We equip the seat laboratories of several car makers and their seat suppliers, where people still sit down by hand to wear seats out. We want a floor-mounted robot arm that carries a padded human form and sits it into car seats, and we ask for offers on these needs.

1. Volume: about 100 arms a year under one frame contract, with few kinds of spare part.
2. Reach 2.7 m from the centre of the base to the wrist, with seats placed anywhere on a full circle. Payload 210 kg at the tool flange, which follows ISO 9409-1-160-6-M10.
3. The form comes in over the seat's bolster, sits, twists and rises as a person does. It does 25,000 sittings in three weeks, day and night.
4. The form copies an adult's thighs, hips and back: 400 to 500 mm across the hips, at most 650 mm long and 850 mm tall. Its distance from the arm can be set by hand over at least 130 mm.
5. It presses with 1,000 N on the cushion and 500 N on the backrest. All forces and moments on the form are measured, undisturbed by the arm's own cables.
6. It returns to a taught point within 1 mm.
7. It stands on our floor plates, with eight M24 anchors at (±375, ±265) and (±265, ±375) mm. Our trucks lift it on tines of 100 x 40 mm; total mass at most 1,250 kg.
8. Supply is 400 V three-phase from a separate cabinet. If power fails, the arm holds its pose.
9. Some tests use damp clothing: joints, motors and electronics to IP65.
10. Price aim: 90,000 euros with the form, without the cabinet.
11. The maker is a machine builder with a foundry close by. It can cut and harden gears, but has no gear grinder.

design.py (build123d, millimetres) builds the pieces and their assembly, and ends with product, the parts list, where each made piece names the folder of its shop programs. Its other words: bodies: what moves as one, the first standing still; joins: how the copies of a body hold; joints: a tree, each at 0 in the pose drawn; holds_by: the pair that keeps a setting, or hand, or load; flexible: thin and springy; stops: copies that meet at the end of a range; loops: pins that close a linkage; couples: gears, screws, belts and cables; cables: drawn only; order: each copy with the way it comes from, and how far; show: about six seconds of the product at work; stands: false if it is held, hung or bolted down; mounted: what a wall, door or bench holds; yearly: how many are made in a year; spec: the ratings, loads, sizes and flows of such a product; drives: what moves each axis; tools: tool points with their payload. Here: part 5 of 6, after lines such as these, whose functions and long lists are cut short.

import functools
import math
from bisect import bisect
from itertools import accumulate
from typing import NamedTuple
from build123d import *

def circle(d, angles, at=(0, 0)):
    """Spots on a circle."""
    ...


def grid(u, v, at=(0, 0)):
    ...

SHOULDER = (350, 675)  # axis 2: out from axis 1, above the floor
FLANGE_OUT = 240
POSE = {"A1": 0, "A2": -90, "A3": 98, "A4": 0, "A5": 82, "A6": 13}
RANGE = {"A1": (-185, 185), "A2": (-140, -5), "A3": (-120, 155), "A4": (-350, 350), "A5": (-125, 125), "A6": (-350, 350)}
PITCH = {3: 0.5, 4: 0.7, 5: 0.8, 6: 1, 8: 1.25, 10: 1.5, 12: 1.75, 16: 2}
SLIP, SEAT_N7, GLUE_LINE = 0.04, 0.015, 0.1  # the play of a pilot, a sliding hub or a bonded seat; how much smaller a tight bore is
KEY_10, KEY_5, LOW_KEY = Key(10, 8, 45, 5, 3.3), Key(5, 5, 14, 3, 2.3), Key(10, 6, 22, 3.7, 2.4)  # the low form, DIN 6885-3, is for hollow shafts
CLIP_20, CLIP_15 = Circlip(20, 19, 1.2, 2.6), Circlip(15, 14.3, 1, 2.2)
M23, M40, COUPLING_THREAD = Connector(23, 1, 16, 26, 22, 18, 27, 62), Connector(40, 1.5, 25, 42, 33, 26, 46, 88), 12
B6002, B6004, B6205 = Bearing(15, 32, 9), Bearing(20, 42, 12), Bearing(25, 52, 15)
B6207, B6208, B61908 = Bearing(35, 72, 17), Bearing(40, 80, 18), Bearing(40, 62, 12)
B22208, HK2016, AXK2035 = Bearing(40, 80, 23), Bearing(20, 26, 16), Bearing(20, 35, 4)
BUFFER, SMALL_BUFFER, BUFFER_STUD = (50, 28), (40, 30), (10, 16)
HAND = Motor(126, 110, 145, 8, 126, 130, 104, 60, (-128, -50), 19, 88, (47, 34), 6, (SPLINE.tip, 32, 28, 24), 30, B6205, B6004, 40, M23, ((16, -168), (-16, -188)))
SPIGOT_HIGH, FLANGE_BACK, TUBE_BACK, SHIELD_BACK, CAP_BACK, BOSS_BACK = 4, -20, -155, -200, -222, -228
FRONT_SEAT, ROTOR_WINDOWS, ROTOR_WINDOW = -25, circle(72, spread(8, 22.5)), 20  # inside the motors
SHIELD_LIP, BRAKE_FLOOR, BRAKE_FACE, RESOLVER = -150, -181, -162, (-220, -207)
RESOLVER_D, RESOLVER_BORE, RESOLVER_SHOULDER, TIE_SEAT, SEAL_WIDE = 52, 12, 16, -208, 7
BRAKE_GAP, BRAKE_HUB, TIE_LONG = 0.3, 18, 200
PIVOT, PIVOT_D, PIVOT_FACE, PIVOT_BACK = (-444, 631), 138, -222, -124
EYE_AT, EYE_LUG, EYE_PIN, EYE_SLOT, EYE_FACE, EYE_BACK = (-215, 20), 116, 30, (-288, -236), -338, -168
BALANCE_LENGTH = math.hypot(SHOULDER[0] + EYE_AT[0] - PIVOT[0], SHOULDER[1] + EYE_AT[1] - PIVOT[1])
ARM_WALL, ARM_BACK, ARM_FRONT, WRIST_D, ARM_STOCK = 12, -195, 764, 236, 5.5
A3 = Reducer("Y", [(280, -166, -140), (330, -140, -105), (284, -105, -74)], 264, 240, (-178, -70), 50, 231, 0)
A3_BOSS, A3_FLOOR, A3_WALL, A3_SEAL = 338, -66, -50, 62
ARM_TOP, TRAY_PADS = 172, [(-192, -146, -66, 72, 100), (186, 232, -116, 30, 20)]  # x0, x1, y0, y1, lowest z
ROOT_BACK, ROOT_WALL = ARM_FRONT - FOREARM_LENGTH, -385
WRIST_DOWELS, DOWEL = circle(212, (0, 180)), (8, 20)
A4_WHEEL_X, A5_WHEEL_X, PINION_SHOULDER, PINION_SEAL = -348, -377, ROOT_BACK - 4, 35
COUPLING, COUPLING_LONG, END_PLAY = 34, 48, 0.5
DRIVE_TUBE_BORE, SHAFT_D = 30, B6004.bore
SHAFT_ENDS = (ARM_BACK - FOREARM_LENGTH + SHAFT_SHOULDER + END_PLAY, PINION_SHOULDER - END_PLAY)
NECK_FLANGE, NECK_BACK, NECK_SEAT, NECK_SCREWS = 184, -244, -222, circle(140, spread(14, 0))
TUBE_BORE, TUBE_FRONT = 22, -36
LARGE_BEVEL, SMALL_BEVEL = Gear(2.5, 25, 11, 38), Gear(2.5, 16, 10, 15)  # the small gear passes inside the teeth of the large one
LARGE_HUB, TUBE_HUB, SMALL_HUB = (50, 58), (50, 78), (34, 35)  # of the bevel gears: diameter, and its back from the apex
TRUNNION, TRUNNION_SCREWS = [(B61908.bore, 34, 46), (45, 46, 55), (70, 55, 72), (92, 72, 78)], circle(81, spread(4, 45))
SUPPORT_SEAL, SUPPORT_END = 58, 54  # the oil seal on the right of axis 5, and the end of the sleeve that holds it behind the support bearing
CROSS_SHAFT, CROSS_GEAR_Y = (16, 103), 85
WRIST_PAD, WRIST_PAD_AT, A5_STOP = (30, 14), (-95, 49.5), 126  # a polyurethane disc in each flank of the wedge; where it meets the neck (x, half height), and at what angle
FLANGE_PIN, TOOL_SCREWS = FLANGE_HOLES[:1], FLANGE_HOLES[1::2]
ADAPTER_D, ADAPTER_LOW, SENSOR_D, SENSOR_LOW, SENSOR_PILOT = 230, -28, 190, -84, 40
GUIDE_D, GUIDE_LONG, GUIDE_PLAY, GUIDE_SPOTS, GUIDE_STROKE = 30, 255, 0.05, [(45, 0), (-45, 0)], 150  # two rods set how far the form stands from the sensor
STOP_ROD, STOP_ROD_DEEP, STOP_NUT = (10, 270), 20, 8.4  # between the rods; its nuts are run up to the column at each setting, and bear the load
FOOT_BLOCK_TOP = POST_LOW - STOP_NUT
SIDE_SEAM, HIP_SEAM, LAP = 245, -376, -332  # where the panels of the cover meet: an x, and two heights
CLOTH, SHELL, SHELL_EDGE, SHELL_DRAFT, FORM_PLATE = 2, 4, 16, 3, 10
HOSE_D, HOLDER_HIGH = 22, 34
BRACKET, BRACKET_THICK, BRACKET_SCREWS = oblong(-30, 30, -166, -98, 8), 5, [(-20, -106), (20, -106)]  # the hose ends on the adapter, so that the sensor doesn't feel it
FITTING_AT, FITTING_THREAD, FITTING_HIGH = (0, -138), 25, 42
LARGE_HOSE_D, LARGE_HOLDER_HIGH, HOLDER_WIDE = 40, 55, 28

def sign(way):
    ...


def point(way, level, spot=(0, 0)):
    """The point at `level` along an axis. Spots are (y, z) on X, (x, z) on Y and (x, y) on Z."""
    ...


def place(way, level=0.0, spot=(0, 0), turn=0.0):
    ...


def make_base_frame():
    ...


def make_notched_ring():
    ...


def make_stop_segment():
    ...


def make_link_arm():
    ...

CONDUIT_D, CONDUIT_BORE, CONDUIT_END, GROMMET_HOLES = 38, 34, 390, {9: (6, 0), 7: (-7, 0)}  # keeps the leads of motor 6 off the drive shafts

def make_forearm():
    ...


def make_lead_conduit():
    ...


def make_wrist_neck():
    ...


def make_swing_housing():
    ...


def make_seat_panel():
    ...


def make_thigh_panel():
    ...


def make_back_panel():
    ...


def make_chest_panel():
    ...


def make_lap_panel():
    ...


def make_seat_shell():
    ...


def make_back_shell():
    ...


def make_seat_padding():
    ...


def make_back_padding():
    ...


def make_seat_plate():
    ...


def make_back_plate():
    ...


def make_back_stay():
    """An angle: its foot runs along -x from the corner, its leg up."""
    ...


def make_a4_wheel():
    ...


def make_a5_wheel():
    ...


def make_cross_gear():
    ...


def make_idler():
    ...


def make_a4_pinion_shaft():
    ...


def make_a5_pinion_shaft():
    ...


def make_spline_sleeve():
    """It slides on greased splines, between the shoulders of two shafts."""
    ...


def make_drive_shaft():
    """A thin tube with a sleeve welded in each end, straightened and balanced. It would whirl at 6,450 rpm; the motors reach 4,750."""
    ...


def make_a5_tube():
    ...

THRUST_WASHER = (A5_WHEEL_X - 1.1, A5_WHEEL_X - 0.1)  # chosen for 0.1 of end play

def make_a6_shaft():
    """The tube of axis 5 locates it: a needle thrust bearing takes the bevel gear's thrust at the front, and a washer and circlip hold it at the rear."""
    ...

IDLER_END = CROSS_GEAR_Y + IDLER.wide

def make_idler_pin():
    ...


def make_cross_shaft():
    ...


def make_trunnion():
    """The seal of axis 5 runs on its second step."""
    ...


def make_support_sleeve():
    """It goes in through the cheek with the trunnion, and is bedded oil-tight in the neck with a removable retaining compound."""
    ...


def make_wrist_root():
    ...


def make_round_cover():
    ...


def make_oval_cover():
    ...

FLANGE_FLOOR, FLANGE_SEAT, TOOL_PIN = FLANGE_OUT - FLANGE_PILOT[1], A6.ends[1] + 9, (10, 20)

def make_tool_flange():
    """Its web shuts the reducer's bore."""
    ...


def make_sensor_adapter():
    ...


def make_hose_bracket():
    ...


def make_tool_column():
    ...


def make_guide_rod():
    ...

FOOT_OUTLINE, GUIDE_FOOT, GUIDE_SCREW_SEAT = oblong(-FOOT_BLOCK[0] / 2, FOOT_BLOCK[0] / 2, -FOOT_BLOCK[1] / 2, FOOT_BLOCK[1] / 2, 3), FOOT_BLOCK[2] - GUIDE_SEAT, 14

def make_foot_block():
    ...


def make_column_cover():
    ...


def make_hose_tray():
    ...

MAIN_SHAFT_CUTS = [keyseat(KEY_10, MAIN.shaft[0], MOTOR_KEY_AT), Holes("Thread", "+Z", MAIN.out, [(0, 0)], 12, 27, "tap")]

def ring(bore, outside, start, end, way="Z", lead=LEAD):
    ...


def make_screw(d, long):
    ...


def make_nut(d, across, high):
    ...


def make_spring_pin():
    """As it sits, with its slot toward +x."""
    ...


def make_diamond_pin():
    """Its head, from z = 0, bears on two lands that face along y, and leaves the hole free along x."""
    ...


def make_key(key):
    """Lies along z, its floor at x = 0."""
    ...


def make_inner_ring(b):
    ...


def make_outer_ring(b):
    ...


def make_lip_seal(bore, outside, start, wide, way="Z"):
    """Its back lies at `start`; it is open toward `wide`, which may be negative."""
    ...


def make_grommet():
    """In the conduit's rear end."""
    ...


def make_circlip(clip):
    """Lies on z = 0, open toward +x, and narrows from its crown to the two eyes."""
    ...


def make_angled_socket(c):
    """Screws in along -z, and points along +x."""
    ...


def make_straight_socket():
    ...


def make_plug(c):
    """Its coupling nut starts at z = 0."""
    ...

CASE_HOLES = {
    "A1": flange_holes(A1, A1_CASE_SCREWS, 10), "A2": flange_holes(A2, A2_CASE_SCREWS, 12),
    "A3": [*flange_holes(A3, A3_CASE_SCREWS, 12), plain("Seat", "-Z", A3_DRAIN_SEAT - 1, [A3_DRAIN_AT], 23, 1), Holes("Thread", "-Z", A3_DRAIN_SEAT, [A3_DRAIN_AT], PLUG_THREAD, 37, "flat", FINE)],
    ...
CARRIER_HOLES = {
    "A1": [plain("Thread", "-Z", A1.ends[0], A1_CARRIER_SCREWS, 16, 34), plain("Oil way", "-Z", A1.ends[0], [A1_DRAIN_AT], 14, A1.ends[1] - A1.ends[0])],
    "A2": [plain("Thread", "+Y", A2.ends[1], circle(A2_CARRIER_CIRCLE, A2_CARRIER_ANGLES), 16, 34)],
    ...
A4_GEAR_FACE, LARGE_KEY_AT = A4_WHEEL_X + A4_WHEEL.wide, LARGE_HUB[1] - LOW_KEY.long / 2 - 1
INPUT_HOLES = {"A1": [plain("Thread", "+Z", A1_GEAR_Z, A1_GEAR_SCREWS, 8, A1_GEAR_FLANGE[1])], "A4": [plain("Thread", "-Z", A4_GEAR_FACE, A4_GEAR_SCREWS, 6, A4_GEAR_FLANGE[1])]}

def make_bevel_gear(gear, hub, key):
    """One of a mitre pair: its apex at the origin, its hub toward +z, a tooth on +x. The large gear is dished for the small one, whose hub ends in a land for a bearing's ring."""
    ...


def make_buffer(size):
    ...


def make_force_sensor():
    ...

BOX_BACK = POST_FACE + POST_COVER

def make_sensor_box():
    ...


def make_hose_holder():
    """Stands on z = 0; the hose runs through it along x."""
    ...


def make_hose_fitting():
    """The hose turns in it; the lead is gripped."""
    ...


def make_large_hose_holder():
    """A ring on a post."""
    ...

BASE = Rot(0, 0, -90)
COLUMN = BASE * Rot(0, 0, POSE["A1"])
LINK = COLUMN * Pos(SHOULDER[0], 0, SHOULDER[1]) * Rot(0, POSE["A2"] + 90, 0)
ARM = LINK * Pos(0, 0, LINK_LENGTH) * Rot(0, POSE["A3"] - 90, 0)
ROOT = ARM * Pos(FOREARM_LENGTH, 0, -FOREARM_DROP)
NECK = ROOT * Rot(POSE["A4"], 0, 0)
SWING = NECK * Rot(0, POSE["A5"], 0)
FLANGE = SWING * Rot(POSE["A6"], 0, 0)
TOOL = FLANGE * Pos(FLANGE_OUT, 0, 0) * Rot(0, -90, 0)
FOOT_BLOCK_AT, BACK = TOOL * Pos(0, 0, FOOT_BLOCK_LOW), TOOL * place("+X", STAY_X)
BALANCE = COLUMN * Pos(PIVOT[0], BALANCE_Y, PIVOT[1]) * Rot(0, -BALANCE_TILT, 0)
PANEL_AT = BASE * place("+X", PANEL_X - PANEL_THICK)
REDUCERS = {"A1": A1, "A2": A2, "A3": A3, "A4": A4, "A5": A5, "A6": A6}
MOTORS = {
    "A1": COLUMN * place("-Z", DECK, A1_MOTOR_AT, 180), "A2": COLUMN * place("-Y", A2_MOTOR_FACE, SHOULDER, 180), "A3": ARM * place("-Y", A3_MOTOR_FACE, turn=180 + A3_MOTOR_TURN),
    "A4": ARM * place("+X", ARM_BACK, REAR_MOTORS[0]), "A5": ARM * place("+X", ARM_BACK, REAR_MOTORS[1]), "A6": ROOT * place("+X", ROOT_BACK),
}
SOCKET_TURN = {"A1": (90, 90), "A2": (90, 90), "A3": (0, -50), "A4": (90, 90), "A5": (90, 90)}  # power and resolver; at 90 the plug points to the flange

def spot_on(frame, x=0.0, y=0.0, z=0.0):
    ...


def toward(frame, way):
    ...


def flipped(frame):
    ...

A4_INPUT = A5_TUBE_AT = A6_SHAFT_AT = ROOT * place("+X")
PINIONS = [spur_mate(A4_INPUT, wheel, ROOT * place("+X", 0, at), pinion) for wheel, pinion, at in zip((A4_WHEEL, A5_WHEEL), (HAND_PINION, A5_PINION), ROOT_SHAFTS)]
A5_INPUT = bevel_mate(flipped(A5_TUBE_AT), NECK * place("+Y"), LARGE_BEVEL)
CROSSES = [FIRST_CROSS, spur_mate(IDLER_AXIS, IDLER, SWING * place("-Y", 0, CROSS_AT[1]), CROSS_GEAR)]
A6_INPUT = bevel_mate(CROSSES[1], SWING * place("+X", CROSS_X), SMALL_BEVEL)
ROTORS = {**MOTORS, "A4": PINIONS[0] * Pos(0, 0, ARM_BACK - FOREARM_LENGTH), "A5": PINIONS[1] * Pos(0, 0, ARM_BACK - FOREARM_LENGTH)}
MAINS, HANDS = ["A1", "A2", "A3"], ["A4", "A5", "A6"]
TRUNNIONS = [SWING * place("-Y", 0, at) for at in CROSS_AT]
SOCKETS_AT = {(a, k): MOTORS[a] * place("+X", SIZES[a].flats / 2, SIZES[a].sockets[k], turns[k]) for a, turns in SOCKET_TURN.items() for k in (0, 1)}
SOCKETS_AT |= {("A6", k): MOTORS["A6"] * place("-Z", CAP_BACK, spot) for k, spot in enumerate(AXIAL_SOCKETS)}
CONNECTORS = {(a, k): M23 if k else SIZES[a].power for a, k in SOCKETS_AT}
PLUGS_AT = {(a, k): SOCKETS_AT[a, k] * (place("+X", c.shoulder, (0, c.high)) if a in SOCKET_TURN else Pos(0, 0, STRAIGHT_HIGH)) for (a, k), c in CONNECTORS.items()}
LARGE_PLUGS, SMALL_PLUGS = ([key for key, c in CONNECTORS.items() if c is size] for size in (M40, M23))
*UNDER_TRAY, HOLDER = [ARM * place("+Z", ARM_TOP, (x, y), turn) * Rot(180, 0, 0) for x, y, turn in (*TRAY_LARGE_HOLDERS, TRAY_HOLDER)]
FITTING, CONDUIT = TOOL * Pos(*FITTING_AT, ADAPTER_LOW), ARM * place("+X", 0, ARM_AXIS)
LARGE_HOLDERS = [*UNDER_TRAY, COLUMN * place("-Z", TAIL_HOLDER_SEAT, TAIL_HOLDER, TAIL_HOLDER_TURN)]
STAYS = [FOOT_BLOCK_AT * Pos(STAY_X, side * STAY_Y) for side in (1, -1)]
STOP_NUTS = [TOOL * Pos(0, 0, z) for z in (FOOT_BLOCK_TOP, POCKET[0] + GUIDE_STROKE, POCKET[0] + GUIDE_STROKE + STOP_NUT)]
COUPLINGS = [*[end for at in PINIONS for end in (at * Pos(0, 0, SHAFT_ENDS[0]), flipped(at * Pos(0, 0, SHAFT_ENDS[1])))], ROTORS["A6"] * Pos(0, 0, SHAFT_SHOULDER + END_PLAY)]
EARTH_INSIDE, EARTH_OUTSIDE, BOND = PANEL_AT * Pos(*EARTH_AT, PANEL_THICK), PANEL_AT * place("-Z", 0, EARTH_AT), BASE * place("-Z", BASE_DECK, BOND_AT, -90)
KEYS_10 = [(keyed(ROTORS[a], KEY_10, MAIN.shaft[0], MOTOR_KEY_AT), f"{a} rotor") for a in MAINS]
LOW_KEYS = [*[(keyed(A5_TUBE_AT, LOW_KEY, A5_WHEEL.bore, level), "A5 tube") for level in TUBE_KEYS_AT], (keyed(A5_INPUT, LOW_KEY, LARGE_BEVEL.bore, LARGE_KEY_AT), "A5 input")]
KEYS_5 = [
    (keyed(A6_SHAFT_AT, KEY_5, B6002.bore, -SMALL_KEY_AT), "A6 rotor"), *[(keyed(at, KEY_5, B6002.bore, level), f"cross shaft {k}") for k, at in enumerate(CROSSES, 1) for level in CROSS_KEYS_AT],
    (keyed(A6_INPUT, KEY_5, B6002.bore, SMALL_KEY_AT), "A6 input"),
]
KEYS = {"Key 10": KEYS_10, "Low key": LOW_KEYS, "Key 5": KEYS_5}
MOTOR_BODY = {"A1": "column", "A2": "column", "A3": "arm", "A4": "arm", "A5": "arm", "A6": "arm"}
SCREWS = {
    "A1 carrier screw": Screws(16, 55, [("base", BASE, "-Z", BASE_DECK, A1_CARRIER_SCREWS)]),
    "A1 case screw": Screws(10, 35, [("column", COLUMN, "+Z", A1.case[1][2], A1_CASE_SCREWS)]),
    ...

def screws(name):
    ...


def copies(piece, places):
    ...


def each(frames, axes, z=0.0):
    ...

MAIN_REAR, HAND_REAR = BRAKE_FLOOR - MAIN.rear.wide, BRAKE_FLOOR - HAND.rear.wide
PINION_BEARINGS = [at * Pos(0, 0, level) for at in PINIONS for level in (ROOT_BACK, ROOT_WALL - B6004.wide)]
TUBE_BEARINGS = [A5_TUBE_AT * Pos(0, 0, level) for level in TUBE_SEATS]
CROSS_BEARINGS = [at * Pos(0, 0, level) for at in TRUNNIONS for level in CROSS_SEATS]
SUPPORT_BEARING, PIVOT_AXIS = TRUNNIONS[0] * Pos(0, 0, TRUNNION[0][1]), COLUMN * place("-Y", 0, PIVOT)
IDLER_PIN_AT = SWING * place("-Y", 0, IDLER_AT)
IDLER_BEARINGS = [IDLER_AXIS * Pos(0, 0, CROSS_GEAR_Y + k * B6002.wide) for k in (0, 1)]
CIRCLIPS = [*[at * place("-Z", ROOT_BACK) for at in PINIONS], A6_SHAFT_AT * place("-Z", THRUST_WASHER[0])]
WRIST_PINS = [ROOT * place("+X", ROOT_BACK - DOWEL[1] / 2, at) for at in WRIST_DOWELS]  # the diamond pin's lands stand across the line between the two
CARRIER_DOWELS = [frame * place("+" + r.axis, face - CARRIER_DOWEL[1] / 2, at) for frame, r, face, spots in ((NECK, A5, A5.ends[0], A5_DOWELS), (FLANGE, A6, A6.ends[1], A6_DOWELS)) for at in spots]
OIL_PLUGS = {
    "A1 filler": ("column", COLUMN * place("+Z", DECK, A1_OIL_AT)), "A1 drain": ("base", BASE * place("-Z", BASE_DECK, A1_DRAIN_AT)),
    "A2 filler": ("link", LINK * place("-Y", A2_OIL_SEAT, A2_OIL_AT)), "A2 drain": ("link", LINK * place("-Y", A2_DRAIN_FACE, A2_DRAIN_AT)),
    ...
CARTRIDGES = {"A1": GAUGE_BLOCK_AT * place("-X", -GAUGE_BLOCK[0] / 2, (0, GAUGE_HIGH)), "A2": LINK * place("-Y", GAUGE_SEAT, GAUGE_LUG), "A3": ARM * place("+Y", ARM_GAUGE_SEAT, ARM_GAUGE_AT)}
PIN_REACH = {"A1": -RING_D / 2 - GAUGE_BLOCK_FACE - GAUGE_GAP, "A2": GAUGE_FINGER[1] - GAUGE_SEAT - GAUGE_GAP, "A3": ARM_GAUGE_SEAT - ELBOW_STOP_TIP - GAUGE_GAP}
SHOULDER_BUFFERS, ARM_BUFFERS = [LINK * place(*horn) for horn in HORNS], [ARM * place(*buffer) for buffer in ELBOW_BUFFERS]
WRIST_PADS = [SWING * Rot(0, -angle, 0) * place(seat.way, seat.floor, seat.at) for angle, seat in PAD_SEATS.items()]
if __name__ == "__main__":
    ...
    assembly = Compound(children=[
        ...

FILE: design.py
        *copies(make_outer_ring(HAND.front), each(MOTORS, HANDS, FRONT_SEAT)),  # Wrist front bearing outer
        *copies(make_inner_ring(HAND.rear), each(ROTORS, HANDS, HAND_REAR)),  # Wrist rear bearing inner
        *copies(make_outer_ring(HAND.rear), each(MOTORS, HANDS, HAND_REAR)),  # Wrist rear bearing outer
        *copies(make_lip_seal(HAND.front.bore, HAND.seal, SPIGOT_HIGH - SEAL_WIDE, SEAL_WIDE), each(MOTORS, HANDS)),  # Wrist shaft seal
        *copies(ring(29, RESOLVER_D, *RESOLVER), each(MOTORS, HANDS)),  # Wrist resolver stator
        *copies(ring(RESOLVER_BORE, 28, RESOLVER[0] + 1, RESOLVER[1]), each(ROTORS, HANDS)),  # Wrist resolver rotor
        *copies(make_screw(HAND.tie_screw, TIE_LONG), [MOTORS[a] * place("-Z", TIE_SEAT, at) for a in HANDS for at in grid(*HAND.tie)]),  # Wrist tie screw
        *copies(make_angled_socket(M40), [SOCKETS_AT[key] for key in LARGE_PLUGS]),  # Power socket
        *copies(make_plug(M40), [PLUGS_AT[key] for key in LARGE_PLUGS]),  # Power plug
        *copies(make_angled_socket(M23), [SOCKETS_AT[a, 1] for a in MAINS]),  # Resolver socket
        *copies(make_angled_socket(M23), [SOCKETS_AT[a, k] for a in HANDS[:2] for k in (0, 1)]),  # Motor socket
        *copies(make_straight_socket(), [SOCKETS_AT[key] for key in SMALL_PLUGS[-2:]]),  # Straight socket
        *copies(make_plug(M23), [PLUGS_AT[key] for key in SMALL_PLUGS]),  # Motor plug
        *copies(make_key(KEY_10), [at for at, _ in KEYS_10]),  # Key 10
        *copies(make_key(LOW_KEY), [at for at, _ in LOW_KEYS]),  # Low key
        *copies(make_key(KEY_5), [at for at, _ in KEYS_5]),  # Key 5

        *copies(make_spline_sleeve(), COUPLINGS),  # Spline sleeve
        *copies(make_drive_shaft(), [at * Pos(0, 0, SHAFT_ENDS[0] + COUPLING_LONG / 2) for at in PINIONS]),  # Drive shaft
        ROOT * make_wrist_root(),  # Wrist root-1
        WRIST_PINS[0] * ring(0, DOWEL[0], 0, DOWEL[1]),  # Wrist dowel-1
        WRIST_PINS[1] * make_diamond_pin(),  # Diamond pin-1
        PINIONS[0] * make_a4_pinion_shaft(),  # A4 pinion shaft-1
        PINIONS[1] * make_a5_pinion_shaft(),  # A5 pinion shaft-1
        *copies(make_inner_ring(B6004), PINION_BEARINGS),  # Pinion bearing inner
        *copies(make_outer_ring(B6004), PINION_BEARINGS),  # Pinion bearing outer
        *copies(make_lip_seal(SHAFT_D, PINION_SEAL, ROOT_WALL - B6004.wide - SEAL_WIDE - 1, SEAL_WIDE), PINIONS),  # Pinion seal
        *copies(make_circlip(CLIP_20), CIRCLIPS),  # Circlip 20
        A4_INPUT * place("-Z", A4_GEAR_FACE) * make_a4_wheel(),  # A4 wheel-1
        A5_TUBE_AT * Pos(0, 0, A5_WHEEL_X) * make_a5_wheel(),  # A5 wheel-1
        A5_TUBE_AT * make_a5_tube(),  # A5 tube-1
        *copies(make_inner_ring(B6208), TUBE_BEARINGS),  # Tube bearing inner
        *copies(make_outer_ring(B6208), TUBE_BEARINGS),  # Tube bearing outer
        A5_TUBE_AT * ring(HK2016.bore + 0.05, HK2016.outside, TUBE_FRONT - HK2016.wide, TUBE_FRONT),  # Needle bearing-1
        A6_SHAFT_AT * make_a6_shaft(),  # A6 shaft-1
        A6_SHAFT_AT * ring(AXK2035.bore + 0.05, AXK2035.outside, TUBE_FRONT, TUBE_FRONT + AXK2035.wide),  # Thrust bearing-1
        A6_SHAFT_AT * ring(AXK2035.bore + 0.05, AXK2035.outside, *THRUST_WASHER, lead=0),  # Thrust washer-1
        flipped(A5_TUBE_AT) * make_bevel_gear(LARGE_BEVEL, TUBE_HUB, LOW_KEY),  # Tube bevel gear-1
        A5_INPUT * make_bevel_gear(LARGE_BEVEL, LARGE_HUB, LOW_KEY),  # Large bevel gear-1
        *copies(make_bevel_gear(SMALL_BEVEL, SMALL_HUB, KEY_5), [flipped(A6_SHAFT_AT), *CROSSES, A6_INPUT]),  # Small bevel gear
        *copies(make_spring_pin(), CARRIER_DOWELS),  # Carrier dowel
        *copies(make_trunnion(), TRUNNIONS),  # Trunnion
        SUPPORT_BEARING * make_inner_ring(B61908),  # Support bearing inner-1
        SUPPORT_BEARING * make_outer_ring(B61908),  # Support bearing outer-1
        TRUNNIONS[0] * make_support_sleeve(),  # Support sleeve-1
        TRUNNIONS[0] * place("-Z", SUPPORT_END) * make_lip_seal(TRUNNION[1][0], SUPPORT_SEAL, 0, SEAL_WIDE),  # Support seal-1
        *copies(make_cross_shaft(), CROSSES),  # Cross shaft
        *copies(make_inner_ring(B6002), CROSS_BEARINGS),  # Cross bearing inner
        *copies(make_outer_ring(B6002), CROSS_BEARINGS),  # Cross bearing outer
        *copies(make_cross_gear(), [at * Pos(0, 0, CROSS_GEAR_Y) for at in CROSSES]),  # Cross gear
        IDLER_PIN_AT * make_idler_pin(),  # Idler pin-1
        IDLER_BEARINGS[0] * make_idler(),  # Idler-1
        *copies(make_inner_ring(B6002), IDLER_BEARINGS),  # Idler bearing inner
        *copies(make_outer_ring(B6002), IDLER_BEARINGS),  # Idler bearing outer
        IDLER_PIN_AT * Pos(0, 0, IDLER_END) * make_circlip(CLIP_15),  # Circlip 15-1
        SWING * make_round_cover(),  # Round cover-1
        SWING * make_oval_cover(),  # Oval cover-1
        FLANGE * make_tool_flange(),  # Tool flange-1

        LINK * make_link_arm(),  # Link arm-1
        LINK * make_stop_segment(),  # Stop segment-1
        *copies(make_buffer(BUFFER), SHOULDER_BUFFERS),  # Shoulder buffer

        FLANGE * place("+X", FLANGE_OUT - TOOL_PIN[1] / 2, FLANGE_PIN[0]) * ring(0, TOOL_PIN[0], 0, TOOL_PIN[1]),  # Tool pin-1
        TOOL * make_sensor_adapter(),  # Sensor adapter-1
        TOOL * Pos(0, 0, ADAPTER_LOW - BRACKET_THICK) * make_hose_bracket(),  # Hose bracket-1
        FITTING * make_hose_fitting(),  # Hose fitting-1
        FITTING * place("-Z", -BRACKET_THICK) * make_nut(FITTING_THREAD, 30, 4),  # Fitting nut-1
        TOOL * make_force_sensor(),  # Force sensor-1
        TOOL * make_tool_column(),  # Tool column-1
        TOOL * place("-Y", BOX_BACK) * make_column_cover(),  # Column cover-1
        TOOL * make_sensor_box(),  # Sensor box-1
        *copies(make_back_stay(), STAYS),  # Back stay
        *copies(make_guide_rod(), [FOOT_BLOCK_AT * Pos(*at, GUIDE_FOOT) for at in GUIDE_SPOTS]),  # Guide rod
        FOOT_BLOCK_AT * make_foot_block(),  # Foot block-1
        TOOL * Pos(0, 0, FOOT_BLOCK_TOP - STOP_ROD_DEEP + STOP_ROD[1]) * ring(0, STOP_ROD[0], -STOP_ROD[1], 0),  # Stop rod-1
        *copies(make_nut(STOP_ROD[0], 16, STOP_NUT), STOP_NUTS),  # Stop nut
        FOOT_BLOCK_AT * Pos(0, 0, -FORM_PLATE) * make_seat_plate(),  # Seat plate-1
        TOOL * make_seat_shell(),  # Seat shell-1
        TOOL * make_seat_padding(),  # Seat padding-1
        BACK * make_back_plate(),  # Back plate-1
        TOOL * make_back_shell(),  # Back shell-1
        TOOL * make_back_padding(),  # Back padding-1
        TOOL * make_seat_panel(),  # Seat panel-1
        TOOL * make_thigh_panel(),  # Thigh panel-1
        TOOL * Pos(0, 0, LAP - CLOTH) * make_lap_panel(),  # Lap panel-1
        TOOL * make_back_panel(),  # Back panel-1
        TOOL * make_chest_panel(),  # Chest panel-1

        NECK * make_wrist_neck(),  # Wrist neck-1
        SWING * make_swing_housing(),  # Swing housing-1
        *copies(ring(0, WRIST_PAD[0] - GLUE_LINE, 0, WRIST_PAD[1]), WRIST_PADS),  # Wrist stop pad
        BASE * make_base_frame(),  # Base frame-1
        COLUMN * make_notched_ring(),  # Notched ring-1

        ARM * make_forearm(),  # Forearm-1
        *copies(make_buffer(SMALL_BUFFER), ARM_BUFFERS),  # Elbow buffer
        ARM * place("-Y", A3_FLOOR + 1 + SEAL_WIDE) * make_lip_seal(A3.bore - 2, A3_SEAL, 0, SEAL_WIDE),  # A3 input seal-1
        CONDUIT * make_lead_conduit(),  # Lead conduit-1
        CONDUIT * Pos(0, 0, ARM_BACK) * make_grommet(),  # Grommet-1
        ARM * Pos(0, 0, ARM_TOP) * make_hose_tray(),  # Hose tray-1
        HOLDER * make_hose_holder(),  # Hose holder-1
        *copies(make_large_hose_holder(), LARGE_HOLDERS),  # Large hose holder

        *screws("A1 carrier screw"),  # A1 carrier screw
        *screws("A1 case screw"),  # A1 case screw
        *screws("Ring screw"),  # Ring screw
        *screws("Dog screw"),  # Dog screw
        *screws("Stop screw"),  # Stop screw
        *screws("Gauge block screw"),  # Gauge block screw
        *screws("Centre gear screw"),  # Centre gear screw
        *screws("End screw"),  # End screw
        *screws("Panel screw"),  # Panel screw
        *screws("Earth bolt"),  # Earth bolt
        *screws("Bond screw"),  # Bond screw
        *screws("Connector screw"),  # Connector screw
        *screws("Board screw"),  # Board screw
        *screws("Sleeve screw"),  # Sleeve screw
        *screws("A2 carrier screw"),  # A2 carrier screw
        *screws("A2 case screw"),  # A2 case screw
        *screws("Segment screw"),  # Segment screw
        *screws("Keeper screw"),  # Keeper screw
        *screws("A3 carrier screw"),  # A3 carrier screw
        *screws("A3 case screw"),  # A3 case screw
        *screws("Main motor screw"),  # Main motor screw
        *screws("Wrist motor screw"),  # Wrist motor screw
        *screws("Wrist screw"),  # Wrist screw
        *screws("Root screw"),  # Root screw
        *screws("A4 wheel screw"),  # A4 wheel screw
        *screws("Neck screw"),  # Neck screw
        *screws("A5 carrier screw"),  # A5 carrier screw
        *screws("Drum screw"),  # Drum screw
        *screws("Cheek screw"),  # Cheek screw
        *screws("A6 case screw"),  # A6 case screw
        *screws("Flange screw"),  # Flange screw

        *screws("Adapter screw"),  # Adapter screw
        *screws("Sensor screw"),  # Sensor screw
        *screws("Tool column screw"),  # Tool column screw
        *screws("Column cover screw"),  # Column cover screw
        *screws("Hose bracket screw"),  # Hose bracket screw
        *screws("Box screw"),  # Box screw
        *screws("Foot screw"),  # Foot screw
        *screws("Guide rod screw"),  # Guide rod screw
        *screws("Clamp screw"),  # Clamp screw
        *screws("Tray screw"),  # Tray screw
        *screws("Bracket screw"),  # Bracket screw
        *screws("Gland screw"),  # Gland screw
    ])

# ---------------------------------------------------------------- the product

ORANGE, BLACK, STEEL = "#e8700e paint", "black paint", "blackened steel"
IRON, ALLOY, GEAR_STEEL, SHAFT_STEEL = "ductile iron", "aluminium 6061-T6", "case-hardening steel 16MnCr5", "alloy steel 42CrMo4"


def made(material, finish, *names, **more):
    return {name: {"folder": name.lower().replace(" ", "_"), "material": material, "finish": finish, **more} for name in names}


def bought(what, finish, material, grams, *threads):
    return {"bought": what, "finish": finish, "material": material, "grams": grams, **({"threads": list(threads)} if threads else {})}


def thread(male, d, way, start, end, spot=(0, 0), pitch=None):
    return {"male": male, "d": d, "pitch": pitch or PITCH[d], "from": point(way, start, spot), "to": point(way, end, spot)}


def tapped(cuts):
    return [thread(False, cut.d, cut.way, cut.top, cut.top - sign(cut.way) * cut.depth, spot, cut.pitch) for cut in cuts if cut.name == "Thread" for spot in cut.spots]


def bearing(name, what, grams):
    rings = {"inner": 0.35, "outer": 0.65}
    return {f"{name} {which}": bought(what, "steel", "bearing steel 100Cr6", round(grams * share)) for which, share in rings.items()}


def reducer(a, rated, case, carrier, bearings, inner):
    """Masses in kg."""
    r = REDUCERS[a]
    what = f"{'hollow ' * (a in ('A1', 'A4'))}cycloidal reducer {rated} N m, {r.ratio}:1, case {r.case[1][0]}"
    return {f"{a} reducer case": bought(what, ORANGE, "steel", 1000 * case, *tapped(CASE_HOLES[a])), f"{a} reducer carrier": bought(what, "steel", "steel", 1000 * carrier, *tapped(CARRIER_HOLES[a])),
            f"{a} main bearing": bought(what, "steel", "bearing steel 100Cr6", 1000 * bearings), f"{a} reducer input": bought(what, "steel", "steel", 1000 * inner, *tapped(INPUT_HOLES.get(a, []))),
            f"{a} oil seal": bought(what, "black rubber", "rubber FKM", round(r.pins / 4))}


MOTOR_CASE = {"front shield": BLACK, "stator housing": BLACK, "rear shield": BLACK, "motor cap": BLACK}
MOTOR_FIXED = {"stator": "copper", "brake magnet": STEEL, "resolver stator": "copper", "front bearing outer": "steel", "rear bearing outer": "steel"}
MOTOR_TURNING = {"motor shaft": "steel", "rotor": "steel", "brake disc": "steel", "resolver rotor": "steel", "front bearing inner": "steel", "rear bearing inner": "steel"}
MOTOR_NAMES = {size: f"brushless servomotor, 400 V {power} kW, {torque} N m, IP65, with resolver and a 24 V holding brake of {holds} N m" for size, power, torque, holds in (("Main", 6, 28, 70), ("Wrist", 3, 11, 22))}


def servomotor(size, case, fixed, turning, seal, tie):
    """The parts of one bought motor; masses in g."""
    what, ends = MOTOR_NAMES[size], {"motor shaft": tapped(MAIN_SHAFT_CUTS) * (size == "Main")}
    return {**{f"{size} {part}": bought(what, finish, material, grams, *ends.get(part, []))
               for parts, material, masses in ((MOTOR_CASE, "aluminium", case), (MOTOR_FIXED, "steel", fixed), (MOTOR_TURNING, "steel", turning)) for (part, finish), grams in zip(parts.items(), masses)},
            f"{size} shaft seal": bought(what, "black rubber", "rubber FKM", seal), f"{size} tie screw": bought(what, "zinc steel", "steel", tie)}


def motor_socket(size, c, grams):
    return bought(MOTOR_NAMES[size], "nickel", "zinc", grams, thread(True, c.thread, "X", c.shoulder, c.shoulder + COUPLING_THREAD, (0, c.high), c.pitch))


def motor_plug(c, amperes, grams):
    return bought(f"keyed M{c.thread} cable plug, 630 V {amperes} A", "nickel", "brass", grams, thread(False, c.thread, "Z", 0, COUPLING_THREAD + 2, pitch=c.pitch))


def many(name, *numbers):
    return [f"{name}-{k}" for k in numbers]


def one(*names):
    return [f"{name}-1" for name in names]


def screw_names(name, pattern):
    counts = [len(p[4]) for p in SCREWS[name].patterns]
    first = sum(counts[:pattern]) + 1
    return many(name, *range(first, first + counts[pattern]))


def motor_copies(a):
    """The copy of each motor part on this axis."""
    k = list(MOTORS).index(a)

    def copy_of(part):
        if a == "A6" and part in ("rear shield", "motor cap"):
            return f"Inner {part}-1"
        return f"{'Main' if k < 3 else 'Wrist'} {part}-{k % 3 + 1}"

    return copy_of


def connector_copies(a, k):
    """The socket and the plug for a motor's power (0) or resolver (1)."""
    if (a, k) in LARGE_PLUGS:
        return [f"Power {part}-{LARGE_PLUGS.index((a, k)) + 1}" for part in ("socket", "plug")]
    number = SMALL_PLUGS.index((a, k)) + 1
    socket = f"Resolver socket-{number}" if a in MAINS else f"Motor socket-{number - len(MAINS)}" if a in SOCKET_TURN else f"Straight socket-{k + 1}"
    return [socket, f"Motor plug-{number}"]


def motor_case(a):
    """The parts of a motor that stand still."""
    first = 4 * (list(MOTORS).index(a) % 3)
    return [*map(motor_copies(a), (*MOTOR_CASE, *MOTOR_FIXED, "shaft seal")), *many("Main tie screw" if a in MAINS else "Wrist tie screw", *range(first + 1, first + 5)), *[connector_copies(a, k)[0] for k in (0, 1)]]


def reducer_case(a):
    return [*one(f"{a} reducer case", f"{a} oil seal"), *many(f"{a} main bearing", 1, 2)]


def rings(name, *numbers):
    return [f"{name} {which}-{k}" for k in numbers for which in ("inner", "outer")]


PANELS = [f"{name} panel" for name in ("Seat", "Thigh", "Lap", "Back", "Chest")]  # of the form's one sewn cover
SEAMS = [("Seat", "Thigh"), ("Seat", "Back"), ("Thigh", "Back"), ("Thigh", "Lap"), ("Lap", "Chest"), ("Chest", "Back")]
BODIES = {
    "base": one("Base frame", "A1 reducer carrier", "Sleeve seal"),
    "trailing stop": one("Trailing stop", "End washer"),
    "column": [*one("Rotating column", "Notched ring", "Stop dog", "Cable sleeve", "A2 reducer carrier", "Pivot pin", "Pivot bearing inner", "Holder stud"), "End washer-2", "Large hose holder-3", *reducer_case("A1")],
    "link": [*one("Link arm", "Stop segment", "Eye pin", "A3 reducer carrier", "A2 gauge cartridge"), *many("Shoulder buffer", 1, 2), *reducer_case("A2")],
    "arm": [*one("Forearm", "A3 input seal", "Hose tray", "Lead conduit", "Grommet", "Wrist root", "Hose holder", "A3 gauge cartridge"), *many("Elbow buffer", 1, 2), *many("Large hose holder", 1, 2),
            *one("Wrist dowel", "Diamond pin"), *many("Pinion seal", 1, 2), *many("Pinion bearing outer", 1, 2, 3, 4), *reducer_case("A3"), *reducer_case("A4")],
    "neck": [*one("Wrist neck", "A4 reducer carrier", "A5 reducer carrier", "Support bearing outer", "Support sleeve", "Support seal"), *many("Tube bearing outer", 1, 2), *many("Carrier dowel", 1, 2, 3, 4)],
    "swing": [*one("Swing housing", "Round cover", "Oval cover", "Support bearing inner", "Idler pin", "Circlip 15"), *many("Trunnion", 1, 2), *many("Cross bearing outer", 1, 2, 3, 4), *many("Idler bearing inner", 1, 2),
              *many("Wrist stop pad", 1, 2), *reducer_case("A5"), *reducer_case("A6")],
    "tool": [*one("Tool flange", "A6 reducer carrier", "Tool pin", "Sensor adapter", "Hose bracket", "Hose fitting", "Fitting nut", "Force sensor", "Tool column", "Column cover", "Sensor box"),
             *many("Carrier dowel", 5, 6)],
    "form": [*one("Foot block", "Stop rod", *PANELS), *many("Guide rod", 1, 2), *many("Stop nut", 1, 2, 3), *many("Back stay", 1, 2), *[f"{part} {layer}-1" for part in ("Seat", "Back") for layer in ("plate", "shell", "padding")]],
    "cylinder": [*one("Cylinder eye", "Vent filter", "Pivot bearing outer", "Cylinder barrel", "Valve block", "Cylinder gland", "O-ring", "Rod seal", "Rod wiper", "Pressure gauge", "Filling valve"), *many("Accumulator", 1, 2)],
    "rod": one("Piston rod", "Piston", "Piston seal", "Guide band", "Thread O-ring", "Rod end", "Rod end bush"),
    "A1 rotor": ["A1 pinion-1", "End washer-3"], "A1 input": one("A1 reducer input", "A1 centre gear"),
    "A2 rotor": one("A2 reducer input"), "A3 rotor": one("A3 reducer input"),
    "A4 rotor": [*many("Spline sleeve", 1, 2), *one("Drive shaft", "A4 pinion shaft", "Circlip 20"), *many("Pinion bearing inner", 1, 2)], "A4 input": one("A4 reducer input", "A4 wheel"),
    "A5 rotor": [*many("Spline sleeve", 3, 4), "Drive shaft-2", "A5 pinion shaft-1", "Circlip 20-2", *many("Pinion bearing inner", 3, 4)],
    "A5 tube": [*one("A5 tube", "A5 wheel", "Needle bearing", "Tube bevel gear"), *many("Tube bearing inner", 1, 2)], "A5 input": one("A5 reducer input", "Large bevel gear"),
    "A6 rotor": ["Spline sleeve-5", "Circlip 20-3", *one("A6 shaft", "Small bevel gear", "Thrust bearing", "Thrust washer")],
    "cross shaft 1": ["Cross shaft-1", "Small bevel gear-2", "Cross gear-1", *many("Cross bearing inner", 1, 2)],
    "idler": ["Idler-1", *many("Idler bearing outer", 1, 2)],
    "cross shaft 2": ["Cross shaft-2", "Small bevel gear-3", "Cross gear-2", *many("Cross bearing inner", 3, 4)],
    "A6 input": ["A6 reducer input-1", "Small bevel gear-4"],
}
for axis in MOTORS:
    BODIES[MOTOR_BODY[axis]] += [*motor_case(axis), *[connector_copies(axis, k)[1] for k in (0, 1)]]
    BODIES[f"{axis} rotor"] += map(motor_copies(axis), MOTOR_TURNING)
for key_name, key_places in KEYS.items():
    for number, (_, body) in enumerate(key_places, 1):
        BODIES[body].append(f"{key_name}-{number}")
for number, (body, _) in enumerate(OIL_PLUGS.values(), 1):
    BODIES[body].append(f"Oil plug-{number}")
for screw_name, screw_size in SCREWS.items():
    for number, (body, *_) in enumerate(screw_size.patterns):
        BODIES[body] += screw_names(screw_name, number)

ROOT_SHAFT_NAMES = one("A4 pinion shaft", "A5 pinion shaft")
PRESSED = [
    *[(f"Standoff-{k}", "Connector panel-1") for k in (1, 2, 3, 4)], one("Sleeve seal", "Base frame"), one("A3 input seal", "Forearm"),
    *[(f"Small bevel gear-{k + 1}", f"Cross shaft-{k}") for k in (1, 2)],  # keyed, on an m5 seat with retaining compound
    one("Pivot pin", "Rotating column"), one("Pivot bearing inner", "Pivot pin"), one("Pivot bearing outer", "Cylinder eye"), one("Eye pin", "Link arm"), one("Rod end bush", "Rod end"),
    one("Rod seal", "Cylinder gland"), one("Rod wiper", "Cylinder gland"), one("Vent filter", "Cylinder eye"),
    *[pair for k in (1, 2, 3, 4) for pair in ((f"Pinion bearing outer-{k}", "Wrist root-1"), (f"Pinion bearing inner-{k}", ROOT_SHAFT_NAMES[k > 2]), (f"Carrier dowel-{k}", "Wrist neck-1"),
                                             (f"Cross bearing outer-{k}", f"Trunnion-{(k + 1) // 2}"), (f"Cross bearing inner-{k}", f"Cross shaft-{(k + 1) // 2}"))],
    *[pair for k in (1, 2) for pair in ((f"Tube bearing inner-{k}", "A5 tube-1"), (f"Tube bearing outer-{k}", "Wrist neck-1"), (f"Pinion seal-{k}", "Wrist root-1"),
                                       (f"Cross gear-{k}", f"Cross shaft-{k}"), (f"Idler bearing outer-{k}", "Idler-1"), (f"Idler bearing inner-{k}", "Idler pin-1"), (f"Carrier dowel-{k + 4}", "Tool flange-1"))],
    one("Wrist dowel", "Wrist root"), one("Diamond pin", "Wrist root"),
    one("A5 wheel", "A5 tube"), one("Needle bearing", "A5 tube"), one("Tube bevel gear", "A5 tube"), one("Large bevel gear", "A5 reducer input"),
    one("Small bevel gear", "A6 shaft"), ("Small bevel gear-4", "A6 reducer input-1"), one("Idler pin", "Swing housing"),
    one("Support bearing inner", "Trunnion"), one("Support bearing outer", "Support sleeve"), one("Support seal", "Support sleeve"), one("Tool pin", "Sensor adapter"),
]
CLIPPED = [*zip(many("Circlip 20", 1, 2, 3), [*ROOT_SHAFT_NAMES, "A6 shaft-1"]), one("Circlip 15", "Idler pin"), one("Grommet", "Lead conduit")]


def put(names, frame=None, way=None, travel=0):
    names = [names] if isinstance(names, str) else names
    return {"put": names, "from": toward(frame, way), "travel": travel} if way else {"put": names}


def drive_in(name, pattern=0):
    _, frame, way, _, _ = SCREWS[name].patterns[pattern]
    return put(screw_names(name, pattern), frame, way, SCREWS[name].long + 5)


def group(name, *steps):
    return {"group": name, "steps": list(steps)}


def lay_key(name, number):
    return put(f"{name}-{number}", KEYS[name][number - 1][0], "+X", 12)


def plug_in(*ports):
    return [put(f"Oil plug-{list(OIL_PLUGS).index(port) + 1}", OIL_PLUGS[port][1], "+Z", 18) for port in ports]


def fit_cartridge(a):
    return put(f"{a} gauge cartridge-1", CARTRIDGES[a], "+Z", PIN_REACH[a] + 2)


def stack_up(frame, *names):
    return [put(name, frame, "+Z", 30) for name in names]


def whole_reducer(a):
    return [*reducer_case(a), *one(f"{a} reducer carrier", f"{a} reducer input")]


def dress_motor(a, *more):
    """A bought motor gets its two plugs, and what sits on its shaft."""
    return group(f"{a} motor", put([*motor_case(a), *map(motor_copies(a), MOTOR_TURNING)]), *[put(connector_copies(a, k)[1], PLUGS_AT[a, k], "+Z", 15) for k in (0, 1)],
                 *([lay_key("Key 10", MAINS.index(a) + 1)] if a in MAINS else []), *more)


def fit_motor(a, travel=80):
    return [put(f"@{a} motor", MOTORS[a], "-Z", travel), drive_in("Main motor screw" if a in MAINS else "Wrist motor screw", list(MOTORS).index(a) % 3)]


def build_trunnion(k, *more):
    at = TRUNNIONS[k - 1]
    return group(f"trunnion {k}", put(f"Trunnion-{k}"), put(rings("Cross bearing", 2 * k - 1), at, "-Z", 15), put(rings("Cross bearing", 2 * k), at, "+Z", 15), *more,
                 put(f"Cross shaft-{k}", at, "+Z", 70), lay_key("Key 5", 2 * k), put(f"Small bevel gear-{k + 1}", at, "-Z", 25))


def build_pinion(k):
    """A tube in the empty seal bore backs the front bearing while the shaft is pressed in; the seal follows over a mounting sleeve, and the rear bearing with the pinion on the anvil."""
    at = PINIONS[k - 1]
    return [put(rings("Pinion bearing", 2 * k), at, "+Z", 90), put(ROOT_SHAFT_NAMES[k - 1], at, "+Z", 155), put(f"Pinion seal-{k}", at, "-Z", 70), put(rings("Pinion bearing", 2 * k - 1), at, "-Z", 45),
            put(f"Circlip 20-{k}", at, "-Z", 32)]


def wind_on(name):
    return {"put": [name], "in_place": "wound"}


# They are brought in from the side, behind the neck's head.
NECK_SCREWING = [{"put": [name], "path": [toward(NECK, "+X") * 40, (spot_on(NECK, 0, *spot) - NECK.position) * 1.2]} for name, spot in zip(screw_names("Neck screw", 0), NECK_SCREWS)]
ORDER = [
    dress_motor("A1", put("A1 pinion-1", MOTORS["A1"], "+Z", 60), put("End washer-3", MOTORS["A1"], "+Z", 10), drive_in("End screw", 2)),
    *map(dress_motor, ("A2", "A3", "A4", "A5")), dress_motor("A6", put("Spline sleeve-5", MOTORS["A6"], "+Z", 30)),

    group("board cover", put("Board cover-1"), put(many("Cable gland", *range(1, 8)), PANEL_AT, "+Z", 12), put(many("Gland nut", *range(1, 8)), PANEL_AT, "-Z", 35)),
    group("panel", put("Connector panel-1"), put(many("Standoff", 1, 2, 3, 4), PANEL_AT, "-Z", 15), put("Motor connector-1", PANEL_AT, "-Z", 20), drive_in("Connector screw"),
          put(many("Data connector", 1, 2), PANEL_AT, "-Z", 20), put(many("Connector nut", 1, 2), PANEL_AT, "+Z", 18),
          *stack_up(EARTH_INSIDE, "Toothed washer-1", *many("Earth lug", 1, 2), "Earth washer-1"), drive_in("Earth bolt"),
          *stack_up(EARTH_OUTSIDE, "Toothed washer-3", "Earth nut-1", *many("Earth washer", 3, 4), "Earth nut-2"),
          put("Cover gasket-1", PANEL_AT, "+Z", 12), put("Resolver board-1", PANEL_AT, "+Z", 10), put("@board cover", PANEL_AT, "+Z", 20), drive_in("Board screw")),
    group("trailing stop", put("Stop plate-1"), put(many("Stop pad", 1, 2), BASE, "+Z", 25), put("Gauge block-1", BASE, "+Z", 10), drive_in("Gauge block screw"), fit_cartridge("A1"),
          put("Trailing stop-1", BASE, "-Z", 25), put("End washer-1", BASE, "+Z", 10), drive_in("End screw")),
    group("turntable", put(whole_reducer("A1")), put("Notched ring-1", COLUMN, "-Z", 130), drive_in("A1 case screw"), put("A1 centre gear-1", COLUMN, "+Z", 30), drive_in("Centre gear screw"),
          put("Rotating column-1", COLUMN, "+Z", 70), drive_in("Ring screw"), put("Stop dog-1", COLUMN, "-Z", 50), drive_in("Dog screw")),
    put("Base frame-1"), put("Sleeve seal-1", BASE, "+Z", 25), put("@trailing stop", BASE, "+Z", 70), drive_in("Stop screw"), put("@turntable", BASE, "+Z", 150), drive_in("A1 carrier screw"), *plug_in("A1 drain"),
    *stack_up(BOND, "Toothed washer-2", "Earth lug-3", "Earth washer-2"), drive_in("Bond screw"),
    put("@panel", PANEL_AT, "-Z", 70), drive_in("Panel screw"),
    put("Cable sleeve-1", COLUMN, "+Z", 240), drive_in("Sleeve screw"), *fit_motor("A1", 95), *plug_in("A1 filler"),
    put("Holder stud-1", COLUMN, "-Z", 35), put("Large hose holder-3", COLUMN, "-Z", 25),

    group("link arm", put("Link arm-1"), put(whole_reducer("A2"), LINK, "+Y", 30), drive_in("A2 case screw"), put("Stop segment-1", LINK, "+Y", 80), drive_in("Segment screw"),
          *[put(f"Shoulder buffer-{k}", at, "+Z", 20) for k, at in enumerate(SHOULDER_BUFFERS, 1)], *plug_in("A2 filler", "A2 drain", "A3 filler"), fit_cartridge("A2")),
    put("@link arm", LINK, "-Y", 100), drive_in("A2 carrier screw"), *fit_motor("A2", 240),

    group("cylinder eye", put("Cylinder eye-1"), put("Vent filter-1", BALANCE, "+X", 12)),
    group("cylinder", put("Cylinder barrel-1"), put("@cylinder eye", BALANCE, "-X", 10), put("Valve block-1", BALANCE, "+X", 70)),
    group("piston", put("Piston rod-1"), put("Thread O-ring-1", BALANCE, "-X", 32), put("Piston-1", BALANCE, "-X", 32), put("Piston seal-1", BALANCE, "-X", 28), wind_on("Guide band-1")),
    group("gland", put("Cylinder gland-1"), put("O-ring-1", BALANCE, "-X", 18), put("Rod seal-1", BALANCE, "-X", 12), put("Rod wiper-1", BALANCE, "+X", 10)),
    group("rod end", put("Rod end-1"), put("Rod end bush-1", BALANCE, "-Y", 50)),
    group("counterbalance", put("@cylinder"), put("@piston", BALANCE, "+X", 355), put("@gland", BALANCE, "+X", 150), drive_in("Gland screw"), put("@rod end", BALANCE, "+X", 42),
          put(many("Accumulator", 1, 2), BALANCE, "-X", 16), put("Pressure gauge-1", BALANCE, "+Y", 14), put("Filling valve-1", BALANCE, "-Y", 14),
          *plug_in("upper port", "lower port"), put(rings("Pivot bearing", 1), BALANCE, "-Y", 55)),
    put("Pivot pin-1", COLUMN, "-Y", 70), {**put("@counterbalance", BALANCE, "-Y", 200), "turn": {"at": BALANCE.position, "axis": toward(BALANCE, "Y"), "angle": 12}},
    put("End washer-2", COLUMN, "-Y", 30), drive_in("End screw", 1), put("Eye pin-1", LINK, "-Y", 140), drive_in("Keeper screw"),

    group("forearm", put("Forearm-1"), put("A3 input seal-1", ARM, "-Y", 50), put(whole_reducer("A3"), ARM, "-Y", 260), drive_in("A3 case screw"), *plug_in("A3 drain"),
          *[put(f"Elbow buffer-{k}", at, "+Z", 20) for k, at in enumerate(ARM_BUFFERS, 1)], fit_cartridge("A3"), put("Lead conduit-1", ARM, "-X", 590), put("Grommet-1", ARM, "-X", 20)),
    put("@forearm", ARM, "+Y", 60), drive_in("A3 carrier screw"), *fit_motor("A3", 90),

    group("inner shaft", put("A6 shaft-1"), put("Thrust bearing-1", NECK, "+X", 25), lay_key("Key 5", 1), put("Small bevel gear-1", NECK, "+X", 25)),
    group("nested shafts", put("A5 tube-1"), put(rings("Tube bearing", 1), NECK, "-X", 155), put(rings("Tube bearing", 2), NECK, "+X", 150), put("Needle bearing-1", NECK, "+X", 20),
          lay_key("Low key", 2), put("Tube bevel gear-1", NECK, "+X", 45), put("@inner shaft", NECK, "+X", 390), put("Thrust washer-1", NECK, "-X", 32), put("Circlip 20-3", NECK, "-X", 32)),
    *[group(f"drive shaft {k}", put(f"Drive shaft-{k}"), put(f"Spline sleeve-{2 * k - 1}", ROOT, "-X", 30), put(f"Spline sleeve-{2 * k}", ROOT, "+X", 30)) for k in (1, 2)],
    group("root", put("Wrist root-1"), *build_pinion(1), *build_pinion(2), put(one("Wrist dowel", "Diamond pin"), ROOT, "-X", 14), *plug_in("root filler", "root drain")),
    group("wrist", put("Wrist neck-1"), put("@nested shafts", NECK, "-X", 235), put(whole_reducer("A4"), NECK, "-X", 170), *NECK_SCREWING, put("A4 wheel-1", ROOT, "-X", 80), drive_in("A4 wheel screw"),
          lay_key("Low key", 1), put("A5 wheel-1", ROOT, "-X", 60), put("@root", ROOT, "-X", 100), drive_in("Root screw"), *fit_motor("A6")),
    # The leads of motor 6 are plugged outside the forearm, and drawn back through the conduit as the wrist goes in.
    put("@wrist", ROOT, "+X", 310), drive_in("Wrist screw"), put("@drive shaft 1", ROOT, "-X", 960), put("@drive shaft 2", ROOT, "-X", 960), *fit_motor("A4", 40), *fit_motor("A5", 40),

    group("swing housing", put("Swing housing-1"), *[put(f"Wrist stop pad-{k}", at, "+Z", 16) for k, at in enumerate(WRIST_PADS, 1)]),
    # The screws draw reducer 5 onto its spring pins, and later the flange onto reducer 6.
    put("@swing housing", SWING, "+X", 200), put(many("Carrier dowel", 1, 2, 3, 4), SWING, "+Y", 20),
    group("reducer 5", put(whole_reducer("A5")), {"put": ["Low key-3"], "path": [toward(A5_INPUT, "+X") * 4.5, toward(A5_INPUT, "-Z") * 30]}, put("Large bevel gear-1", SWING, "-Y", 34)),
    put("@reducer 5", SWING, "+Y", 120), drive_in("A5 carrier screw"), drive_in("Drum screw"), put("Round cover-1", SWING, "+Y", 15), drive_in("Drum screw", 1), *plug_in("swing filler"),
    group("support", put("Support sleeve-1"), put(rings("Support bearing", 1), TRUNNIONS[0], "-Z", 16), put("Support seal-1", TRUNNIONS[0], "+Z", 10)),
    build_trunnion(1, put("@support", TRUNNIONS[0], "-Z", 24)), build_trunnion(2),
    *[step for k in (1, 2) for step in (put(f"@trunnion {k}", SWING, "-Y", 100), drive_in("Cheek screw", k - 1), lay_key("Key 5", 2 * k + 1))],
    group("idler", put("Idler-1"), put(rings("Idler bearing", 1), SWING, "+Y", 12), put(rings("Idler bearing", 2), SWING, "-Y", 12)),
    put("Idler pin-1", SWING, "-Y", 55), put(many("Cross gear", 1, 2), SWING, "-Y", 30), put("@idler", SWING, "-Y", 30), put("Circlip 15-1", SWING, "-Y", 10),
    put("Oval cover-1", SWING, "-Y", 10), drive_in("Cheek screw", 2), *plug_in("swing drain"),
    group("reducer 6", put(whole_reducer("A6")), lay_key("Key 5", 6), put("Small bevel gear-4", SWING, "-X", 25)),
    group("flange", put("Tool flange-1"), put(many("Carrier dowel", 5, 6), SWING, "-X", 15)),
    put("@reducer 6", SWING, "+X", 60), drive_in("A6 case screw"), put("@flange", SWING, "+X", 15), drive_in("Flange screw"),

    group("tray", put("Hose tray-1"), put([*many("Large hose holder", 1, 2), "Hose holder-1"], ARM, "-Z", 10), drive_in("Bracket screw")),
    put("@tray", ARM, "+Z", 20), drive_in("Tray screw"),
    group("hose bracket", put("Hose bracket-1"), put("Hose fitting-1", TOOL, "+Z", 15), put("Fitting nut-1", TOOL, "-Z", 10)),
    group("adapter", put("Sensor adapter-1"), put("Tool pin-1", TOOL, "+Z", 14), put("@hose bracket", TOOL, "-Z", 10), drive_in("Hose bracket screw")),
    put("@adapter", TOOL, "-Z", 15), drive_in("Adapter screw"), put("Force sensor-1", TOOL, "-Z", 10), drive_in("Sensor screw"), put("Tool column-1", TOOL, "-Z", 10), drive_in("Tool column screw"),
    group("foot block", put("Foot block-1"), put(many("Guide rod", 1, 2), TOOL, "+Z", 20), drive_in("Guide rod screw"), put("Stop rod-1", TOOL, "+Z", 25), put("Stop nut-1", TOOL, "+Z", 255)),
    group("back", put("Back plate-1"), put("Back shell-1", TOOL, "+X", 10), put("Back padding-1", TOOL, "+X", 210), put(many("Back stay", 1, 2), TOOL, "-X", 140), drive_in("Bracket screw", 1)),
    group("frame", put("Seat plate-1"), put("@back", TOOL, "+Z", 10), drive_in("Bracket screw", 2)),
    # The panels are sewn together inside out; the cover is drawn on, and its last seam is closed by hand.
    group("form", put("@frame"), put("Lap panel-1", TOOL, "-Z", 120), put("Seat shell-1", TOOL, "-Z", 120), put("Seat padding-1", TOOL, "-Z", 120), put("Seat panel-1", TOOL, "-Z", 130),
          put("Thigh panel-1", TOOL, "-X", 430), put("Back panel-1", TOOL, "+X", 160), put("Chest panel-1", TOOL, "-X", 160), put("@foot block", TOOL, "+Z", 110), drive_in("Foot screw")),
    put("@form", TOOL, "-Z", 260), put("Stop nut-2", TOOL, "+Z", 23), put("Stop nut-3", TOOL, "+Z", 15), drive_in("Clamp screw"),
    put("Column cover-1", TOOL, "+Y", 10), drive_in("Column cover screw"), put("Sensor box-1", TOOL, "+Y", 10), drive_in("Box screw"),
]


def hinge(name, on, moves, frame, way, **more):
    return {"name": name, "type": "hinge", "on": on, "moves": moves, "at": frame.position, "axis": toward(frame, way), **more}


def main_axis(a, on, moves, frame, way):
    return hinge(a, on, moves, frame, way, range=[limit - POSE[a] for limit in RANGE[a]])


def shaft(name, on, frame, level):
    return hinge(name, on, name, frame * Pos(0, 0, level), "Z")


def couple(follows, drive, ratio, *pair, **more):
    return {"follows": follows, "drive": drive, "ratio": ratio, "between": list(pair), **more}


def spur(follows, drive, gear, driver, *pair):
    return couple(follows, drive, -driver.teeth / gear.teeth, *pair)


def reduction(a, follows, ratio):
    """The input's partner is the part that turns against the motor's link."""
    return couple(follows, a, ratio, f"{a} reducer input-1", f"{a} reducer {'case' if a in ('A2', 'A5') else 'carrier'}-1", unit=True)


def drive(a, rated, peak, speed, **more):
    part = motor_copies(a)
    return {"joint": a, "by": [part("stator"), part("rotor")], "rated": rated, "peak": peak, "speed": speed, "brake": True, **more}


STROKE = [math.dist(PIVOT, circle(2 * math.hypot(*EYE_AT), [math.degrees(math.atan2(*EYE_AT[::-1])) - 90 - a], SHOULDER)[0]) - BALANCE_LENGTH for a in range(RANGE["A2"][0], RANGE["A2"][1] + 1)]

# ---------------------------------------------------------------- harness

FRAMES = {"base": BASE, "column": COLUMN, "link": LINK, "arm": ARM, "tool": TOOL}


def via(body, *spots):
    return [(body, spot_on(FRAMES[body], *spot)) for spot in spots]


def guided(body, frame, way, *spots):
    """Points at which a lead runs along one axis of the frame."""
    return [(body, spot_on(frame, *spot), toward(frame, way)) for spot in spots]


def headings(route):
    """At each point, the way of its guide, or the tangent of the circle through it and its neighbours."""
    chords = [(b[1] - a[1]) / (b[1] - a[1]).length ** 2 for a, b in zip(route, route[1:])]
    free = [(a + b).normalized() for a, b in zip(chords[:1] + chords, chords + chords[-1:])]
    return [guide[0] * math.copysign(1, guide[0].dot(ahead)) if guide else ahead for (_, _, *guide), ahead in zip(route, free)]


def beside(route, radius, angle):
    """The way of one lead within a bundle."""
    side, out = toward(BASE, "Y"), []
    for (body, at, *guide), ahead in zip(route, headings(route)):
        side = (side - ahead * side.dot(ahead)).normalized()
        out.append((body, at + side.rotate(Axis((0, 0, 0), ahead), angle) * radius, *guide))
    return out


def terminal(body, frame, level, spot=(0, 0), straight=25):
    return guided(body, frame, "Z", *[(*spot, level + run) for run in (0, straight)])


def held(body, holder, high, way):
    """Through a hose holder, along its x or against it."""
    return guided(body, holder, "X", *[(way * end * HOLDER_WIDE / 2, 0, high) for end in (-1, 1)])


def cable(d, route, finish="black rubber"):
    return {"d": d, "finish": finish, "through": [[body, at, ahead] for (body, at, *_), ahead in zip(route, headings(route))]}


RISER = via("base", (-235, 0, 64), (-120, 0, 68), (-25, 0, 135), (0, 0, 225)) + via("column", (0, 0, 430), (0, 0, 500))  # under the fork slots, and up the sleeve
MAIN_HOSE = [
    *via("column", (2, 8, 590), (-18, 66, 718), (-95, 160, 800), (-235, 212, 785), (-345, 180, 680), (-392, 90, 550), (-388, -30, 460)), *held("column", LARGE_HOLDERS[2], LARGE_HOLDER_HIGH, 1),
    *via("column", (-280, -240, 425), (-150, -310, 398), (10, -325, 385), (190, -312, 415)),
    *via("link", (-35, -296, -165), (18, -291, -20), (20, -289, 110), (12, -272, 300), (0, -250, 600), (-8, -238, 900), (-10, -262, 1037), (19, -346, 1139), (120, -423, 1205)),
    *via("arm", (271, -394, 112), (354, -278, 111)), *held("arm", LARGE_HOLDERS[0], LARGE_HOLDER_HIGH, 1),
]
BUNDLE = [*via("arm", (330, 12, 126), (248, 98, 118)), *held("arm", LARGE_HOLDERS[1], LARGE_HOLDER_HIGH, 1), *via("arm", (30, 140, 122), (-50, 138, 126))]  # the motors' leads, tied, from the hose's end
SENSOR_HOSE = [
    *held("arm", HOLDER, HOLDER_HIGH, 1), *via("arm", (520, -210, 128), (700, -335, 126), (880, -435, 140), (1030, -485, 142), (1145, -462, 118), (1210, -375, 62), (1236, -272, -45)),
    *terminal("tool", FITTING, FITTING_HIGH - 26, straight=30)[::-1],
]
PLUG_LEADS = [guided(MOTOR_BODY[a], at, "Z", (0, 0, CONNECTORS[a, k].long)) for (a, k), at in PLUGS_AT.items()]
CONDUIT_WAYS = {d: guided("arm", CONDUIT, "Z", *[(*at, x) for x in (ARM_BACK - 6, CONDUIT_END)]) for d, at in GROMMET_HOLES.items()}
# Each lead: diameter, its place in the bundle (radius, angle), and its own way from the bundle to its plug. Power first, then resolver.
LEADS = [
    (16, (28, 30), via("column", (-20, 60, 562), (-52, 132, 585), (-110, 158, 594), (-206, 176, 604), (-260, 192, 580), (-276, 196, 533), (-276, 178, 489)) + guided("column", COLUMN, "Y", (-276, 134, 471))),
    (7, (27, 60), via("column", (-34, 50, 572), (-56, 128, 606), (-110, 156, 612), (-190, 158, 612), (-280, 150, 585), (-312, 90, 535), (-292, 48, 532))),
    (16, (28, 330), via("column", (26, 30, 570), (80, 38, 632)) + guided("column", COLUMN, "X", (176, 45, 655))),
    (7, (27, 300), via("column", (48, 34, 560), (110, 70, 640), (175, 90, 690), (225, 100, 701))),
    (16, (0, 0), via("arm", (-128, 134, 100), (-176, 128, 20), (-196, 128, -95), (-200, 160, -172), (-184, 222, -184))),
    (7, (13, 0), via("arm", (-116, 124, 96), (-142, 118, 20), (-168, 146, -120), (-162, 235, -186), (-140, 335, -120), (-122, 356, -36))),
    (9, (13, 135), via("arm", (-135, 128, 120), (-196, 116, 84), (-236, 92, 62))),
    (7, (13, 180), via("arm", (-140, 120, 132), (-190, 116, 60), (-246, 92, 29))),
    (9, (13, 225), via("arm", (-140, 136, 104), (-180, 130, 0), (-204, 112, -76), (-236, 92, -104))),
    (7, (13, 270), via("arm", (-150, 142, 110), (-192, 146, 10), (-206, 124, -104), (-250, 92, -136))),
    (9, (13, 90), via("arm", (-120, 150, 108), (-190, 150, 40), (-230, 110, -26), (-238, 44, -41)) + CONDUIT_WAYS[9]),
    (7, (13, 45), via("arm", (-130, 156, 112), (-205, 158, 44), (-246, 112, -26), (-250, 42, -41)) + CONDUIT_WAYS[7]),
]
